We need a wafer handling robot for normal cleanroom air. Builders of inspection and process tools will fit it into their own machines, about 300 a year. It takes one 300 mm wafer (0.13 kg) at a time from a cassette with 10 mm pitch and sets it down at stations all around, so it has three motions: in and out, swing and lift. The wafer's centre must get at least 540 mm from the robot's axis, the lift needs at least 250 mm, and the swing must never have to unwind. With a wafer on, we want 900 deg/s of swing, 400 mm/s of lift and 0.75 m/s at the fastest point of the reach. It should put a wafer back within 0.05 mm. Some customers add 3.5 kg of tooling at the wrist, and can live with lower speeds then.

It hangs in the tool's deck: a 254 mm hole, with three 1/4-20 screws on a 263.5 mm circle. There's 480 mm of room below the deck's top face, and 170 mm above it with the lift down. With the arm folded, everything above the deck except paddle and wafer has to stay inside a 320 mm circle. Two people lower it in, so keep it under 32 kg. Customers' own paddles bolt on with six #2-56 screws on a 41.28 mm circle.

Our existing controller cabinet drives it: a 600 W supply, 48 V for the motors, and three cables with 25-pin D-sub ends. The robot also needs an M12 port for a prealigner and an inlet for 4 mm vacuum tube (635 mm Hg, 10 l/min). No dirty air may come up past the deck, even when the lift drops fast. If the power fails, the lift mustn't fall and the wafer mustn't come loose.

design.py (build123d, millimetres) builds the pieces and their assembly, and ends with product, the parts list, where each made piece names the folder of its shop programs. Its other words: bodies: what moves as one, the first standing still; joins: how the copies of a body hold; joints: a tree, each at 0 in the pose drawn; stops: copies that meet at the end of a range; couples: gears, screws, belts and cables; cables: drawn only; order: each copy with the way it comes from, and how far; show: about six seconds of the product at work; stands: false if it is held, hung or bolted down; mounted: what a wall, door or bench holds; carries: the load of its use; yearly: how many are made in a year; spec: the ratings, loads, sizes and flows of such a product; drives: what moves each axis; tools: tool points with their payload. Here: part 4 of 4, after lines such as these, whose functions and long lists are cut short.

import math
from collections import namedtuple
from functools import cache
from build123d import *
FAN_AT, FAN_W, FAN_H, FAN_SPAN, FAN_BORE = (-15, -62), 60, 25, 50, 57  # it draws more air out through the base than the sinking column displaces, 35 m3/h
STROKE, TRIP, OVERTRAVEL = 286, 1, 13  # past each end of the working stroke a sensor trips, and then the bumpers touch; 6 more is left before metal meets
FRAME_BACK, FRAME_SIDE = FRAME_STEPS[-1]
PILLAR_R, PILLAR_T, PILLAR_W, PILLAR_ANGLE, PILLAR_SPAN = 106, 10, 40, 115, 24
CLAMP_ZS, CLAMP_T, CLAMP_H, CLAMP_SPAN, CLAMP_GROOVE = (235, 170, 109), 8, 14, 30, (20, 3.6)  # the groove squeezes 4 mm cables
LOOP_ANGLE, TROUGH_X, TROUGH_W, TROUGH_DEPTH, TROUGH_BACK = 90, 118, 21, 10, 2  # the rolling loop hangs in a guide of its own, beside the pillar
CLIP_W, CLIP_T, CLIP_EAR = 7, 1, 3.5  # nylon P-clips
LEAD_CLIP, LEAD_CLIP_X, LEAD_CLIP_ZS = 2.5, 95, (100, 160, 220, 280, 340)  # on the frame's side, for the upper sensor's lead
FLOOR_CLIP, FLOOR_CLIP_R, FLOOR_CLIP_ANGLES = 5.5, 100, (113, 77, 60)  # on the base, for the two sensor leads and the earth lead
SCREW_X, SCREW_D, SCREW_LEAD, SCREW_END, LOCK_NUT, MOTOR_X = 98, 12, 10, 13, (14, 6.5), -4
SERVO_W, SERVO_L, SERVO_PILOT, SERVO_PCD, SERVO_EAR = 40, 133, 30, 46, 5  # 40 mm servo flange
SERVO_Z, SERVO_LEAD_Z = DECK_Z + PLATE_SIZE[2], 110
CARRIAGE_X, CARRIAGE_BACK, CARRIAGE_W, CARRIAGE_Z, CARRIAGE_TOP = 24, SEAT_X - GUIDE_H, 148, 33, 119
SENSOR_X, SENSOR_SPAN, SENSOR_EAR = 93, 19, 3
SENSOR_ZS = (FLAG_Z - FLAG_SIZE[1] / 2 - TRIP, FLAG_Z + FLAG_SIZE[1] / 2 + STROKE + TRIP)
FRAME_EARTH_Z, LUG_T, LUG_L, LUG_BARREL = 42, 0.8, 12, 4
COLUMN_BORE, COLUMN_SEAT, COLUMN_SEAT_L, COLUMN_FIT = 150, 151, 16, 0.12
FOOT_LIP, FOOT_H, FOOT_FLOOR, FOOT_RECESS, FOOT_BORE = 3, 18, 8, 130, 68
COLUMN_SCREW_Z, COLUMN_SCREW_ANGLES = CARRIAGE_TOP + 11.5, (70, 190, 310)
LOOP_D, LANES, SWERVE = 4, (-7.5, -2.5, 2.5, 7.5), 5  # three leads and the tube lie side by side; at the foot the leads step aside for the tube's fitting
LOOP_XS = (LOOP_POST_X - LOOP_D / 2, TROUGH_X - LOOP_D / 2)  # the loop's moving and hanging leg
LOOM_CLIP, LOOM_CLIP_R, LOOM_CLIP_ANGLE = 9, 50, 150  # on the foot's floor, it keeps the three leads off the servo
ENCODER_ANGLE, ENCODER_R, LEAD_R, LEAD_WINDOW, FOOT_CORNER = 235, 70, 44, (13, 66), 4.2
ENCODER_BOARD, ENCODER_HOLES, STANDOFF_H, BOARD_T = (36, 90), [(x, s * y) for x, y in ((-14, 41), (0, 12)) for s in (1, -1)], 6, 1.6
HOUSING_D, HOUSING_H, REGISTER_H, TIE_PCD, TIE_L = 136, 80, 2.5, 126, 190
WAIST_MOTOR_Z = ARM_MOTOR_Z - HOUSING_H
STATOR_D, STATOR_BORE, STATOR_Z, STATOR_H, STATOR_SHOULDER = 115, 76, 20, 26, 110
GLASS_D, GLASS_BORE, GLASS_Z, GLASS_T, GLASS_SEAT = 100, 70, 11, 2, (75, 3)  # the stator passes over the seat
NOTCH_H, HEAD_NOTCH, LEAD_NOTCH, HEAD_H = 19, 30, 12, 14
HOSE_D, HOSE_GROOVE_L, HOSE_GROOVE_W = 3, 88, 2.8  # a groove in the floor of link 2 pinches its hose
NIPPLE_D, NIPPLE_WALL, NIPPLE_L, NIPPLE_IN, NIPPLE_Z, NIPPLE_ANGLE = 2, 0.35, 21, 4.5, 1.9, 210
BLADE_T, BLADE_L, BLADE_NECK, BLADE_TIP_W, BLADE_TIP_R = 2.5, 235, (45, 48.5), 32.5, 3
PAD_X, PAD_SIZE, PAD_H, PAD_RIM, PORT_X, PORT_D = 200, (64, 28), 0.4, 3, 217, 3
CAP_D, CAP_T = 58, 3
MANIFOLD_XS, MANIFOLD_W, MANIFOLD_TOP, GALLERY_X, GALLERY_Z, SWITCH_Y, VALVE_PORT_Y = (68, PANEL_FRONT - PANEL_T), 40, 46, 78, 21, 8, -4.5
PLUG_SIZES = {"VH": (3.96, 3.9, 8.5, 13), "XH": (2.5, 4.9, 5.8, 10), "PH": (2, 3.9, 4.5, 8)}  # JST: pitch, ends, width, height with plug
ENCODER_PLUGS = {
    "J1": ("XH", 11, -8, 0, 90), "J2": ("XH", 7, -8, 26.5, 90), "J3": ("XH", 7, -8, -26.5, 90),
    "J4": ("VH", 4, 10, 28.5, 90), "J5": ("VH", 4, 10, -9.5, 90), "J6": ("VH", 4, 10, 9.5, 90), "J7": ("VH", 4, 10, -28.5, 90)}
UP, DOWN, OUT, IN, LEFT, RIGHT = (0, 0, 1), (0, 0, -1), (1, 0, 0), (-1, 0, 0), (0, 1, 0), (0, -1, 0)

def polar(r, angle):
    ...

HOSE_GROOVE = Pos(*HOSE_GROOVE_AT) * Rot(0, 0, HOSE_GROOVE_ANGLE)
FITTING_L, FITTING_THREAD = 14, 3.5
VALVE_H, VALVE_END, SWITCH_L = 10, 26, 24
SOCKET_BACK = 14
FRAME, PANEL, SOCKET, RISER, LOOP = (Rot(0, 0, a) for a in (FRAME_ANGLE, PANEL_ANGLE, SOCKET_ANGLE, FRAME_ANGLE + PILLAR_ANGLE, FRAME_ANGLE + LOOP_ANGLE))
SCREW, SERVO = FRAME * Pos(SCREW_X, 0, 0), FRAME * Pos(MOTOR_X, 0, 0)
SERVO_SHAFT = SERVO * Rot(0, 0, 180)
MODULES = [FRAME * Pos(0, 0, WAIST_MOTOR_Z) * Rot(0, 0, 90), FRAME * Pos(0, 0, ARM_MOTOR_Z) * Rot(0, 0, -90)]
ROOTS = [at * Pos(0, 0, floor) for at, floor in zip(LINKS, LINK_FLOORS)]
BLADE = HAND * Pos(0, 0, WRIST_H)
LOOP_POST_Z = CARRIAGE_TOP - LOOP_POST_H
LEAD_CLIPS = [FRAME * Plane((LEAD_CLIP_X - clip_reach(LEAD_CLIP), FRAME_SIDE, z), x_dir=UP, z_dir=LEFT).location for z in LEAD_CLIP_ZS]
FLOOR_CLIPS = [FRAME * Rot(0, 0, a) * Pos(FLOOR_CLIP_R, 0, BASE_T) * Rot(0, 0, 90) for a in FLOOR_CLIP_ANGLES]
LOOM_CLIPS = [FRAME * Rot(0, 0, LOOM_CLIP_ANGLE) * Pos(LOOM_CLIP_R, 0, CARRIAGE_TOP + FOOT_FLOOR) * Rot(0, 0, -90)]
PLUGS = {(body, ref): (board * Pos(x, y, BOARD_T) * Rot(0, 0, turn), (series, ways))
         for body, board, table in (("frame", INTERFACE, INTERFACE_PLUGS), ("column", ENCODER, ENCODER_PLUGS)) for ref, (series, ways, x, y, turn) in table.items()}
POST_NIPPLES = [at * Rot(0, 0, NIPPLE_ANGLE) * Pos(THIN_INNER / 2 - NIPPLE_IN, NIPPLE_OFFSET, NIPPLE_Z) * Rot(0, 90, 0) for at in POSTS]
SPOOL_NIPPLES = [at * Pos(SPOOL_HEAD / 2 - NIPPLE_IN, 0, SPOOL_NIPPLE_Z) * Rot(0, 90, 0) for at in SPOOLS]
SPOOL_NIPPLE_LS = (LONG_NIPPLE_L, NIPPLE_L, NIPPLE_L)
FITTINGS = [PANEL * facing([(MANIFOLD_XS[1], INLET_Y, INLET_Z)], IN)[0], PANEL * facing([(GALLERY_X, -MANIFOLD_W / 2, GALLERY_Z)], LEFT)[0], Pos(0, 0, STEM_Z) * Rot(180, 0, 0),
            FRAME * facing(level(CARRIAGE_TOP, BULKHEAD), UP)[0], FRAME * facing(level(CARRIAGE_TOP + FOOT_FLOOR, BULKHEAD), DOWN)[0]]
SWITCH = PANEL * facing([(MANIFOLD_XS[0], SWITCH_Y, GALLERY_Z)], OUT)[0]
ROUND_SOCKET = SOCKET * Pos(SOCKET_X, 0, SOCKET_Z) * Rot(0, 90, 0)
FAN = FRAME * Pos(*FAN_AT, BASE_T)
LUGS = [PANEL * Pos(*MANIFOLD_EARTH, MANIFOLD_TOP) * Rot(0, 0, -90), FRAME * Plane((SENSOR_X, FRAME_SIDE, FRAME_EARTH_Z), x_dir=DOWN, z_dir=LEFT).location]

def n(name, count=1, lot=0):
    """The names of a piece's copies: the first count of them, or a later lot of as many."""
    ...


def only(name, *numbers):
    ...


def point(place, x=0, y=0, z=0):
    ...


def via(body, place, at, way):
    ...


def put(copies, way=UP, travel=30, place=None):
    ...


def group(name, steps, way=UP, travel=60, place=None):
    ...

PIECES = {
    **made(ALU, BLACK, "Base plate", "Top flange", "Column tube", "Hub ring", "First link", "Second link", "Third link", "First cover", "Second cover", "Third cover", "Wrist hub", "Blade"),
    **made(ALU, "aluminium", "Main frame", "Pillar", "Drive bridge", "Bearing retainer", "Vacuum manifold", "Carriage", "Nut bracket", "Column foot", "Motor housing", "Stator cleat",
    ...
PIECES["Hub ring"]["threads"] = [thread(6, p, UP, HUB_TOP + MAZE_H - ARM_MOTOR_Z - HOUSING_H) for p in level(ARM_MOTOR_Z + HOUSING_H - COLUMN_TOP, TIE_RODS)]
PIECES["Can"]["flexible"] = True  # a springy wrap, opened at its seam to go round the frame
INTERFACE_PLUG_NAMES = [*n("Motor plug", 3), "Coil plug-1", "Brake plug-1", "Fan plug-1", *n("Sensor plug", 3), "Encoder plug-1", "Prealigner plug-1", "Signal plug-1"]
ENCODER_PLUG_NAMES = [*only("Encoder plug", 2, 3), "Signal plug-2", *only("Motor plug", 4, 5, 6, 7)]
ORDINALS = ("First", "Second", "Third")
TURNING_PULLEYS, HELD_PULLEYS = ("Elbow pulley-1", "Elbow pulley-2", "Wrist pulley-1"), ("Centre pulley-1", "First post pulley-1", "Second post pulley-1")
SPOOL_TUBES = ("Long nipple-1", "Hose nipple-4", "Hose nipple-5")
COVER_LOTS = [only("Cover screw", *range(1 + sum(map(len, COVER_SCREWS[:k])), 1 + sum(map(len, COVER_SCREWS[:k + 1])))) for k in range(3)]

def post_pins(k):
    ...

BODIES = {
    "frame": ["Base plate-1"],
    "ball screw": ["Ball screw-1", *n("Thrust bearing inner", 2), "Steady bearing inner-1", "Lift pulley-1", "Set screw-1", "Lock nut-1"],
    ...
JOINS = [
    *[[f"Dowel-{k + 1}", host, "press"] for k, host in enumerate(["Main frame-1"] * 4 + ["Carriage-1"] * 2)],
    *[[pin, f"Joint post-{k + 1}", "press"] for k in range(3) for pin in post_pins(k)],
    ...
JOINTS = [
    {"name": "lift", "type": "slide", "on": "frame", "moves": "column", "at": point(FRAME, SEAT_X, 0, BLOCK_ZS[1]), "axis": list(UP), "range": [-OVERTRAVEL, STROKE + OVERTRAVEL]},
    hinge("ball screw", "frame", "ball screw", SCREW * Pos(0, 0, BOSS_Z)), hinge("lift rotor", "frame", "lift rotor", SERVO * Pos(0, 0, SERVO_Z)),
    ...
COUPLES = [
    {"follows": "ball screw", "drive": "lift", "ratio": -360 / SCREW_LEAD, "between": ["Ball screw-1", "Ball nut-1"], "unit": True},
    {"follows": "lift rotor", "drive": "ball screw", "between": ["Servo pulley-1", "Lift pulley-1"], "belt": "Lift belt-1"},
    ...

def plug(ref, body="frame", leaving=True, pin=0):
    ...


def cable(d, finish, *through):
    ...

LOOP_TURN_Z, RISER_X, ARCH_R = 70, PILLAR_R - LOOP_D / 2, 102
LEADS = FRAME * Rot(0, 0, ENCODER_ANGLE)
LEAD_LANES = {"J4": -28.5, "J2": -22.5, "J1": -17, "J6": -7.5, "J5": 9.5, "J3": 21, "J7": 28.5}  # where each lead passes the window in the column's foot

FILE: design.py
LOOM_ARCHES = (((98, 66, 148), (185, 56, 143)), ((103, 50, 171), (203, 56, 175)), ((107, 52, 147), (192, 44, 143)))  # angle, radius and height of each lead before and after its clip


def hanging_loop(k, lowest):
    """Up the pillar from its lowest clamp, over to the guide, down its trough, round the turn, and up through the clamp under the column's foot."""
    top, (moving, hanging) = CLAMP_ZS[0] + CLAMP_H, LOOP_XS
    rise, fall = Vector(RISER_X, -LANES[k]).rotate(Axis.Z, PILLAR_ANGLE - LOOP_ANGLE), Vector(hanging, LANES[k])
    crown = (rise + fall).normalized() * ARCH_R + (0, 0, top + (fall - rise).length / 2)
    return [*[via("frame", LOOP, rise + (0, 0, z), UP) for z in (CLAMP_ZS[lowest] - CLAMP_H / 2, top)], via("frame", LOOP, crown, fall - rise),
            *[via("frame", LOOP, fall + (0, 0, z), DOWN) for z in (top, CLAMP_ZS[0] - CLAMP_H / 2, LOOP_TURN_Z)],
            *[via("column", LOOP, (moving, LANES[k], z), UP) for z in (LOOP_TURN_Z, LOOP_POST_Z + CLAMP_H)]]


def off_board(ref, way, r=14):
    """Out of its plug, which points at the column, and at once round a quarter turn."""
    at, (series, _) = PLUGS["frame", ref]
    return [plug(ref), via("frame", Pos(point(at, z=PLUG_SIZES[series][3] + r)) * PANEL, Vector(way).normalized() * r, way)]


def in_clip(body, at, d, place=None, way=OUT):
    """Through a P-clip, alone or at that angle in a bundle of three."""
    y, z = polar(d / (2 + math.sqrt(3)), place) if place is not None else (0, 0)
    return [via(body, at, (s * way[0] * CLIP_W / 2, y, z + d / 2 + CLIP_T), way) for s in (-1, 1)]


def round_column(angle, r, z, way=LEFT):
    return via("column", FRAME * Rot(0, 0, angle), (r, 0, z), way)


def to_board(ref):
    """Down through the window in the column's foot, and round into a plug of the encoder board."""
    (series, _, x, y, _), lane = ENCODER_PLUGS[ref], LEAD_LANES[ref]
    z, run = CARRIAGE_TOP - STANDOFF_H - BOARD_T - PLUG_SIZES[series][3], Vector(ENCODER_R + x - LEAD_R, -y - lane)
    return [via("column", LEADS, (LEAD_R, lane, CARRIAGE_TOP + FOOT_FLOOR), DOWN), via("column", LEADS, (LEAD_R, lane, z), DOWN),
            via("column", LEADS, (LEAD_R + run.X / 2, lane + run.Y / 2, z - run.length / 2), run), plug(ref, "column", False)]


def into_column(k, ref):
    """Up through the notch in the foot, outside the tube's fitting, and through a clip to the window."""
    before, after = LOOM_ARCHES[k]
    return [via("column", LOOP, (LOOP_XS[0], LANES[k] - SWERVE, CARRIAGE_TOP + FOOT_FLOOR / 2), UP), round_column(*before, (0.3, 1, 0)),
            *in_clip("column", LOOM_CLIPS[0], LOOM_CLIP, (330, 90, 210)[k], IN), round_column(*after), *to_board(ref)]


def from_stator(k):
    r, at = (HOUSING_D + COLUMN_BORE) / 4, MODULES[k]
    return [via("column", at, (0, GLASS_D / 2 - 3, STATOR_Z - 1), (0, 1, -0.4)), via("column", at, (0, STATOR_D / 2, NOTCH_H - 2.2), LEFT), via("column", at, (0, r, 2), DOWN),
            via("column", at, (0, r, WAIST_MOTOR_Z - at.position.Z - 25), DOWN)]


def from_read_head(k):
    r, at = (HOUSING_D + COLUMN_BORE) / 4, MODULES[k]
    return [via("column", at, (STATOR_D / 2, 0, NOTCH_H - HEAD_H / 2), OUT), via("column", at, (r, 0, -2), DOWN), via("column", at, (r, 0, WAIST_MOTOR_Z - at.position.Z - 32), DOWN)]


def to_servo(y):
    x = MOTOR_X - SERVO_W / 2 - 3
    return [via("frame", FRAME, (x, y, SERVO_LEAD_Z - 24), UP), via("frame", FRAME, (x, y, SERVO_LEAD_Z), UP)]


def along_floor(k):
    """Through the clips on the base, round the loop, to the side of the frame."""
    return [p for at in FLOOR_CLIPS for p in in_clip("frame", at, FLOOR_CLIP, (330, 90, 210)[k], IN)]


def to_sensor(k):
    """Down beside the manifold and along the floor; the upper one's lead passes behind the lower sensor, and goes up the frame in clips."""
    x, y, z = SENSOR_X - 9, FRAME_SIDE + 9, SENSOR_ZS[k]
    rise = [*[via("frame", FRAME, (SENSOR_X - 1.5, y, SENSOR_ZS[0] + dz), UP) for dz in (-14, 6)], *[p for at in LEAD_CLIPS for p in in_clip("frame", at, LEAD_CLIP)]]
    return [via("frame", PANEL, ((84, -23, 52), (84, -47, 54))[k], (-0.4, -1, -0.5)), *along_floor(k), via("frame", FRAME, ((76, 81, 36), (73, 85, 30))[k], (1, -0.2, 0.9)),
            *rise * k, via("frame", FRAME, (x, y, z - 3.5), UP)]


def fitting(k, leaving):
    return via("column" if k >= 2 else "frame", FITTINGS[k], (0, 0, FITTING_L), UP if leaving else DOWN)


def lug(k, leaving):
    return via("frame", LUGS[k], (LUG_L, 0, (LUG_T + LUG_BARREL) / 2), OUT if leaving else IN)


# The hoses of links 2 and 3 are cut 168 and 61.5 long, within 0.5; that of link 2 is pressed into its groove from the post's end.
def link_hose(k):
    """From a nipple that ends outside the fixed pulley's teeth, down inside the belt's loop to the post; its ends on the nipples are left off."""
    body = f"link {k + 1}"
    groove = [via(body, ROOTS[k] * HOSE_GROOVE, (x, 0, NIPPLE_Z), OUT) for x in (0, HOSE_GROOVE_L)]
    between = ([], [via(body, ROOTS[k], (50, -14.5, 9), (1, -0.1, -0.5)), *groove], [via(body, ROOTS[k], (48, -11.5, 9), (1, 0.05, -0.5))])[k]
    return [via(body, SPOOL_NIPPLES[k], (0, 0, SPOOL_NIPPLE_LS[k]), UP), *between, via(body, POST_NIPPLES[k], (0, 0, NIPPLE_L), DOWN)]

# The controller's cabinet holds the 600 W supply, the three amplifiers and the stop circuit; its capacitors carry them for 0.3 s without mains. On a stop, or when the mains fail:
#   1. the amplifiers brake all axes at peak torque (the waist from full speed in 0.08 s, or with tooling at 4 N m), and go on holding them;
#   2. RELEASE drops, Q1 opens, and the lift's brake closes within 35 ms, while the servo still carries the column;
#   3. 100 ms later the phases are cut and ENABLE drops: K4 takes the brake's supply away too, and K1 to K3 short all three motors, which damps the arm and the lift whenever they are off.
# A start runs the other way: the servo takes the load before RELEASE rises. Q1 or K4 alone applies the brake, and BRAKE_SENSE proves both at every stop and start: it must be
# high between 2 and 3 and low after 3, or the controller won't start again. The encoders are absolute: no axis moves to find its phase or its home.
# From the guide's clamp to the foot's, three leads and the tube are bonded side by side to one flat cleanroom cable, 19 x 4, rated for R 30; it rolls at R 37, and at R 31 where it sags.
# Rails, all through the three axis connectors; E stands for the encoder board:
#   48 V phases on two pins each, 2.5 A (5 A peak): WAIST -> K1 -> J4 -> loop -> E J4, E J6 -> lower stator; ARM -> K2 -> J5 -> loop -> E J5, E J7 -> upper stator
#   48 V phases on two pins each, 4 A (8 A peak): Z -> K3 -> J11 -> lift servo
#   24 V, 1 A, from Z through fuse F1: brake (J12, between K4 and Q1), vacuum valve (J8, by Q2), relays (by Q3), fan (J15), limit sensors (J13, J14), vacuum switch (J9), prealigner (J7)
#   5 V, 0.5 A, from Z: lift encoder (J10); J6 -> loop -> E J1, and from E J2 and E J3 the two read heads. Clock and data run on RS-422 pairs in shielded leads
#   Earth, on two pins and the shell of each connector: a fourth core to each motor's case, and by the encoder board's spacers to the column's foot;
#     shells -> panel -> manifold, all bare -> lead -> frame -> can, and by serrated washers to base and flange;
#     the arm's static drains through its bare dowel holes and bearing seats and the bearings' conductive grease
CABLES = [
    *[cable(LOOP_D, finish, *off_board(ref, (0, -1, climb)), *hanging_loop(k, lowest), *into_column(k, to))
      for k, (finish, ref, climb, lowest, to) in enumerate((("orange rubber", "J4", 0.25, 1, "J4"), ("orange rubber", "J5", 0.35, 1, "J5"), ("grey rubber", "J6", -0.15, 2, "J1")))],
    cable(LOOP_D, "blue rubber", fitting(1, True), via("frame", RISER, (RISER_X, -LANES[3], 70), UP), *hanging_loop(3, 2), fitting(3, False)),
    cable(4, "blue rubber", fitting(4, True), round_column(100, 40, 185, UP), *[round_column(a, 30, z, (0, -1, 0.25)) for a, z in ((50, 222), (-30, 233), (-110, 244))],
          round_column(-170, 17, 258, (-1, -0.6, 0.7)), fitting(2, False)),
    cable(4, "orange rubber", *from_stator(0), round_column(215, 56, 200, (-0.2, 0.3, -1)), *to_board("J6")),
    cable(4, "orange rubber", *from_stator(1), round_column(310, 60, 220, (0, -1, -1)), *to_board("J7")),
    cable(3, "grey rubber", *from_read_head(0), round_column(150, 64, 245, (0, 1, -0.5)), round_column(210, 50, 195, DOWN), *to_board("J2")), cable(3, "grey rubber", *from_read_head(1), *to_board("J3")),
    cable(4, "orange rubber", plug("J11"), via("frame", PANEL, (55, -18, 65), (-1, 0.7, 0.1)), *to_servo(4)), cable(3, "black rubber", plug("J12"), via("frame", PANEL, (78, 1, 63), (-1, 0.15, 0.1)), *to_servo(0)), cable(3, "grey rubber", plug("J10"), *to_servo(-4)),
    *[cable(2.5, "black rubber", plug(ref), *to_sensor(k)) for k, ref in enumerate(("J13", "J14"))],
    cable(2.5, "green rubber", lug(0, True), *along_floor(2), lug(1, False)),
    cable(2.5, "black rubber", *off_board("J15", (0, 1, -0.6), 9), via("frame", FAN, (-FAN_W / 2, 15, FAN_H / 2), OUT)),
    *[cable(1.4, finish, plug("J8", pin=pin), via("frame", PANEL, (GALLERY_X + 5 - 3 * pin, 36, 58 + pin), (-1, -0.3, -1)),
            via("frame", PANEL, (GALLERY_X - 3 * pin, VALVE_END, MANIFOLD_TOP + VALVE_H / 2), RIGHT)) for pin, finish in ((-0.5, "red rubber"), (0.5, "black rubber"))],
    cable(2.5, "black rubber", plug("J9"), via("frame", PANEL, (62, 26, 62), (-0.5, -0.5, -1)), via("frame", PANEL, (MANIFOLD_XS[0] - SWITCH_L + 4, SWITCH_Y, GALLERY_Z + 6.5), DOWN)),
    cable(4, "grey rubber", *off_board("J7", (0, 0.5, -1), 13), via("frame", SOCKET, (70, 14, 55), (-0.3, -0.3, -1)), via("frame", ROUND_SOCKET, (0, 0, -SOCKET_BACK), UP)),
    *[cable(HOSE_D, "blue rubber", *link_hose(k)) for k in range(3)],
]
FLOWS = [  # the vacuum's way through each turning joint, between the hoses: reckoned at the tool's full 635 mm Hg, of which the check valve takes 0.05 bar
    {"of": "air", "bar": 0.85, "in": inlet, "out": outlet, "bore": 1.2}
    for inlet, outlet in zip([point(FITTINGS[2], z=FITTING_L - 1), *[point(at, z=NIPPLE_L - 1) for at in POST_NIPPLES]],
                             [*[point(at, z=length - 1) for at, length in zip(SPOOL_NIPPLES, SPOOL_NIPPLE_LS)], point(BLADE, PORT_X, 0, BLADE_T - 0.3)])]


def bearing(name, k):
    return [f"{name} inner-{k}", f"{name} outer-{k}"]


def module_steps(k):
    """The housing's bore guides the stator in over the magnets; the glass ring goes on after it."""
    return [put(n("Motor housing", 1, k)), put(bearing("Spindle bearing", 2 * k + 2), DOWN, 90), put(n("Outer spacer", 1, k), DOWN, 80),
            *group(f"spindle {k + 1}", [put(n("Spindle", 1, k)), put(n("Spindle dowel", 1, k), UP, 10)]),
            put(n("Inner spacer", 1, k), DOWN, 80), put(bearing("Spindle bearing", 2 * k + 1), DOWN, 70), put(n("Clamp ring", 1, k), DOWN, 60), put(n("Clamp ring screw", 4, k), DOWN, 70),
            *group(f"rotor {k + 1}", [put(n("Rotor hub", 1, k)), put(n("Rotor", 1, k), UP, 40)], DOWN), put(n("Rotor hub screw", 6, k), DOWN, 50),
            put(n("Stator", 1, k), DOWN, 50), put(n("Stator cleat", 3, k), DOWN), put(n("Cleat screw", 3, k), DOWN),
            put(n("Encoder ring", 1, k), DOWN, 20), put(n("Read head", 1, k), OUT, 30, MODULES[k]), put(n("Read head screw", 2, k), DOWN)]


def link_steps(k):
    """The link with its post goes on, and then its belt drive. The spool is set in and the hose pushed onto both nipples in the open; the cover's two screws then lift the spool to it."""
    name, lower, upper = ORDINALS[k], 2 * k + 1, 2 * k + 2
    post = [put(n("Joint post", 1, k)), put(post_pins(k), DOWN, 10), *[put(f"Pulley dowel-{k + 2}", UP, 10)] * (k < 2), put(n("Hose nipple", 1, k), UP, 10, POST_NIPPLES[k])]
    pulley = [put(TURNING_PULLEYS[k]), put(n("Collar dowel", 1, k), UP, 10), put(bearing("Joint bearing", lower), DOWN, 10), put(n("Joint spacer", 1, k), UP, 16),
              put(bearing("Joint bearing", upper), UP, 12)]
    idler = [put(n("Idler eccentric", 1, k)), put(bearing("Idler", upper), DOWN, 12), put(bearing("Idler", lower), DOWN, 7)]
    spool = [put(n("Vacuum spool", 1, k)), put(SPOOL_TUBES[k], UP, 10, SPOOL_NIPPLES[k]), put(f"O-ring-{k + 2}", DOWN, 8)]
    return [*group(f"link {k + 1}", [put(f"{name} link-1"), *group(f"post {k + 1}", post, UP, 30), put(n("Post screw", 6, k), DOWN, 15)], UP, 30),
            put(n("Elbow screw", 6, k - 1) if k else n("Shoulder screw", 6)), put(HELD_PULLEYS[k], UP, 35), put(n("Post pulley screw", 3, k - 1) if k else n("Centre pulley screw", 5), UP, 40),
            put(f"{name} belt-1"), *group(f"pulley {k + 1}", pulley, UP, 30), *group(f"idler set {k + 1}", idler, UP, 20), put(n("Idler screw", 1, k)),
            *group(f"spool {k + 1}", spool, UP, 40), put(f"{name} cover-1"), put(n("Spool screw", 2, k)), put(COVER_LOTS[k])]


LIFT_DRIVE = [
    put("Drive bridge-1"), put(bearing("Thrust bearing", 1)), put(bearing("Thrust bearing", 2)), put("Bearing retainer-1"), put(n("Retainer screw", 4)), put(n("Bumper", 2)),
    *group("ball screw", [put(["Ball screw-1", "Ball nut-1"]), put("Nut bracket-1", UP, 345), put(n("Nut screw", 4), DOWN)], UP, 50),
    *group("servo", [put("Servo plate-1"), put(["Lift servo-1", "Lift servo shaft-1"]), put(n("Servo screw", 2)), put("Servo pulley-1", DOWN, 20), put("Set screw-2", OUT, 10, SERVO_SHAFT)]),
    put(n("Plate washer", 4)), put(n("Plate screw", 4)), put("Lift pulley-1", DOWN), put("Lock nut-1", DOWN, 10), put("Set screw-1", OUT, 15, SCREW),
    {"put": ["Lift belt-1"], "in_place": "opened"}]  # the slack loop is opened out over the flange of the servo's pulley
COLUMN_FOOT = [
    put("Column foot-1"), put("Push-in fitting-4", DOWN, 10), put("Loop post-1", DOWN, 30), put(n("Loop post screw", 2)), put("Loop clamp-4", IN, 10, LOOP), put(n("Loop clamp screw", 2, 3), IN, 25, LOOP),
    put("Push-in fitting-5", UP, 15), put("Loom clip-1", UP, 15), put("Clip screw-9", UP, 15), put(n("Board spacer", 4), DOWN, 10),
    *group("encoder board", [put("Encoder board-1"), put(ENCODER_PLUG_NAMES, DOWN, 10)], DOWN, 25), put(n("Board screw", 4), DOWN, 20)]
MOTOR_STACK = [
    put("Hub ring-1"), *group("arm motor", module_steps(1), DOWN, 50),
    *group("waist motor", [*module_steps(0), *group("inner shaft", [put("Inner shaft-1"), put("Pulley dowel-1", UP, 10)]), put(n("Inner shaft screw", 6))], DOWN, 100),
    put(bearing("Shaft bearing", 1), UP, 15),
    put("Motor lid-1", DOWN, 10), put(n("Tie rod", 4), DOWN, 190),
    *group("stem", [put("Vacuum stem-1"), put("O-ring-1", UP, 8), put("Push-in fitting-3", DOWN, 10)], DOWN, 75), put(n("Stem screw", 2), DOWN), put(n("Tie nut", 4), DOWN, 15)]
COLUMN = [put("Column tube-1"), *group("motor stack", MOTOR_STACK, UP, 205), put(n("Hub screw", 8), UP, 40)]
# The carriage is clamped sideways, with its shoulder hard against both blocks of the master rail, while the eight block screws are tightened.
# The ball screw is lined up once the flange is on: the nut's screws are tightened with the carriage at the top, then the bridge's with it at the bottom.
# The column is built on the bench, with its hose and leads hanging out below. It is held 60 over the foot while the hose, which is a turn too long for this,
# is pushed into its fitting and the leads are fed through their window; they are plugged in from beneath.
# Service: the lift's only brake is in its servo, behind the belt, and the ball screw runs back. So before servo, belt or pulleys are slackened, the can comes off, the column
# is raised to PARK_LIFT, and the parking screw is taken from the base, put through the frame from behind and tightened in the carriage. There its head stands 10 outside
# the can, which can't be closed over it. Both boards, the cable loop, fan, valve, sensors and servo then come out alone, and the lift belt by the hatch.
# An arm belt is tensioned under its cover, which swings aside once its screws are out; to change one, the six post screws free the outer arm as a whole.
ORDER = [
    put("Base plate-1"), *group("lift drive", LIFT_DRIVE, UP, 20), put(n("Bridge screw", 4), DOWN), put("Exhaust fan-1"), put(n("Fan screw", 4), UP, 40),
    *group("frame", [put("Main frame-1"), put(n("Dowel", 2), DOWN), put(only("Dowel", 3, 4)),
                     *[put([f"Guide rail-{k + 1}", *n("Guide block", 2, k)], IN, 30, FRAME) for k in range(2)],
                     put(n("Rail screw", 14), OUT, 25, FRAME), put(n("Limit sensor", 2), LEFT, 10, FRAME), put(n("Sensor screw", 4), LEFT, 15, FRAME),
                     put(n("Lead clip", 5), LEFT, 10, FRAME), put(n("Clip screw", 5), LEFT, 15, FRAME)], UP, 430),
    put(n("Serrated washer", 4), DOWN, 10), put(n("Lower frame screw", 4), DOWN),
    *group("carriage", [put("Carriage-1"), put(only("Dowel", 5, 6)), put("Limit flag-1", LEFT, 10, FRAME), put(n("Flag screw", 2), LEFT, 10, FRAME)], UP, 420),
    put(n("Block screw", 8), IN, 20, FRAME), put(n("Bracket screw", 4), IN, 25, FRAME), put("Parking screw-1", UP, 15), put(n("Floor clip", 3), UP, 10), put(only("Clip screw", 6, 7, 8), UP, 15),
    put(n("Pillar", 2)), put(n("Lower pillar screw", 4), DOWN), put("Loop guide-1"), put(n("Loop guide screw", 2), DOWN),
    put("Socket bracket-1"), put(n("Socket screw", 2)), put("Prealigner socket-1", OUT, 25, SOCKET), put("Socket nut-1", IN, 15, SOCKET),
    *group("manifold", [put("Vacuum manifold-1"), *group("inlet", [put("Check valve-1"), put("Push-in fitting-1", UP, 10, FITTINGS[0])], UP, 25, FITTINGS[0]),
                        put("Push-in fitting-2", UP, 10, FITTINGS[1]), put("Vacuum switch-1", UP, 10, SWITCH),
                        put("Vacuum valve-1"), put(n("Valve screw", 2)), put("Connector panel-1", OUT, 20, PANEL), put(n("Panel screw", 4), OUT, 20, PANEL)], UP, 30),
    put(n("Manifold screw", 2), DOWN), *[put(f"{name}-{k + 1}", UP, 15, at) for k, at in enumerate(LUGS) for name in ("Earth lug", "Earth screw")],
    *group("interface board", [put("Interface board-1"), put(n("Axis connector", 3), OUT, 10, PANEL), put(n("Connector screw", 6), IN, 10, PANEL),
                               put(INTERFACE_PLUG_NAMES, IN, 10, PANEL)], IN, 12.5, PANEL),
    put(n("Jack screw", 6), OUT, 15, PANEL), put(n("Loop clamp", 3), IN, 10, RISER), put(n("Loop clamp screw", 6), IN, 25, RISER),
    put("Guide clamp-1", IN, 15, LOOP), put(n("Loop clamp screw", 2, 4), IN, 25, LOOP),
    *group("column foot", COLUMN_FOOT, UP, 340), put(n("Foot screw", 4)),
    *group("flange", [put("Top flange-1"), put(bearing("Steady bearing", 1), DOWN, 10), put(only("Bumper", 3, 4), DOWN, 10)], UP, 30),
    put(n("Serrated washer", 4, 1), UP, 10), put(n("Upper frame screw", 4)), put(n("Upper pillar screw", 4)), put("Belt hatch-1", DOWN, 10), put(n("Hatch screw", 4), DOWN, 15),
    *group("column", COLUMN, UP, 330), *[put(f"Column screw-{k + 1}", OUT, 25, FRAME * Rot(0, 0, a)) for k, a in enumerate(COLUMN_SCREW_ANGLES)],
    *link_steps(0), *link_steps(1), *link_steps(2), put("Wrist clamp-1"), put(n("Wrist clamp screw", 3)),
    *group("wrist hub", [put("Wrist hub-1"), put(n("Blade dowel", 2), UP, 10), put(n("Levelling screw", 3), UP, 10), put("Wrist spool-1", DOWN, 10), put("O-ring-5", DOWN, 8)]),
    put(n("Wrist screw", 3)), put("O-ring-6"), *group("blade", [put("Blade-1"), put("Airway strip-1", DOWN, 5)], UP, 10), put("Wrist cap-1"), put(n("Blade screw", 6)),
    put("Can-1", DOWN, 435), put(n("Seam screw", 13), OUT, 15, FRAME),  # the can isn't slid on: it is sprung open and wrapped round
]

product = {
    "name": "Wafer handling robot",
    "yearly": 300,
    "pieces": PIECES,
    "bodies": BODIES,
    "joins": JOINS,
    "joints": JOINTS,
    "couples": COUPLES,
    "stops": [{"joint": "lift", "at": -OVERTRAVEL, "between": ["Carriage-1", "Bumper-1"]}, {"joint": "lift", "at": STROKE + OVERTRAVEL, "between": ["Nut bracket-1", "Bumper-3"]}],
    "drives": [  # the top speeds of waist and reach are those with a wafer; with tooling on the wrist the controller slows them
        {"joint": "lift", "by": ["Lift servo-1", "Lift servo shaft-1"], "rated": 270, "peak": 540, "speed": 460, "brake": True},  # 0.48 N m on a 10 mm lead; column and full load weigh 200 N
        {"joint": "waist", "by": ["Stator-1", "Rotor-1"], "rated": 3, "peak": 6, "speed": 1000},
        {"joint": "reach", "by": ["Stator-2", "Rotor-2"], "rated": 3, "peak": 6, "speed": 120, "with": "waist"}],
    "tools": [  # the lift's 3.63 kg: a 300 mm wafer on the pad, the rest on the blade mount
        {"on": "Blade-1", "at": point(BLADE, PAD_X, 0, BLADE_T + PAD_H), "payload_kg": 0.13},
        {"on": "Wrist cap-1", "at": point(BLADE, 0, 0, BLADE_T + CAP_T), "payload_kg": 3.5}],
    "cables": CABLES,
    "order": ORDER,
    "show": [
        {"move": {"waist": -100, "lift": 90}, "seconds": 1}, {"move": {"reach": 70}, "seconds": 0.8}, {"move": {"lift": 105}, "seconds": 0.3}, {"move": {"reach": 0}, "seconds": 0.8},
        {"move": {"waist": 110, "lift": 280}, "seconds": 1.1}, {"move": {"reach": 80}, "seconds": 0.8}, {"move": {"lift": 265}, "seconds": 0.3}, {"move": {"reach": 0}, "seconds": 0.8},
        {"move": {"waist": 0, "lift": 0}, "seconds": 1}],
    "stands": False,
    "mounted": ["Top flange-1"],  # it hangs in the deck of a tool
    "carries": [{"on": ["Wrist cap-1"], "newtons": 34.3}, {"on": ["Blade-1"], "newtons": 1.3}],
    "spec": {"grams": 27000, "flows": FLOWS,
             "volts": 48, "watts": 600},  # the controller's supply, not a steady draw
}
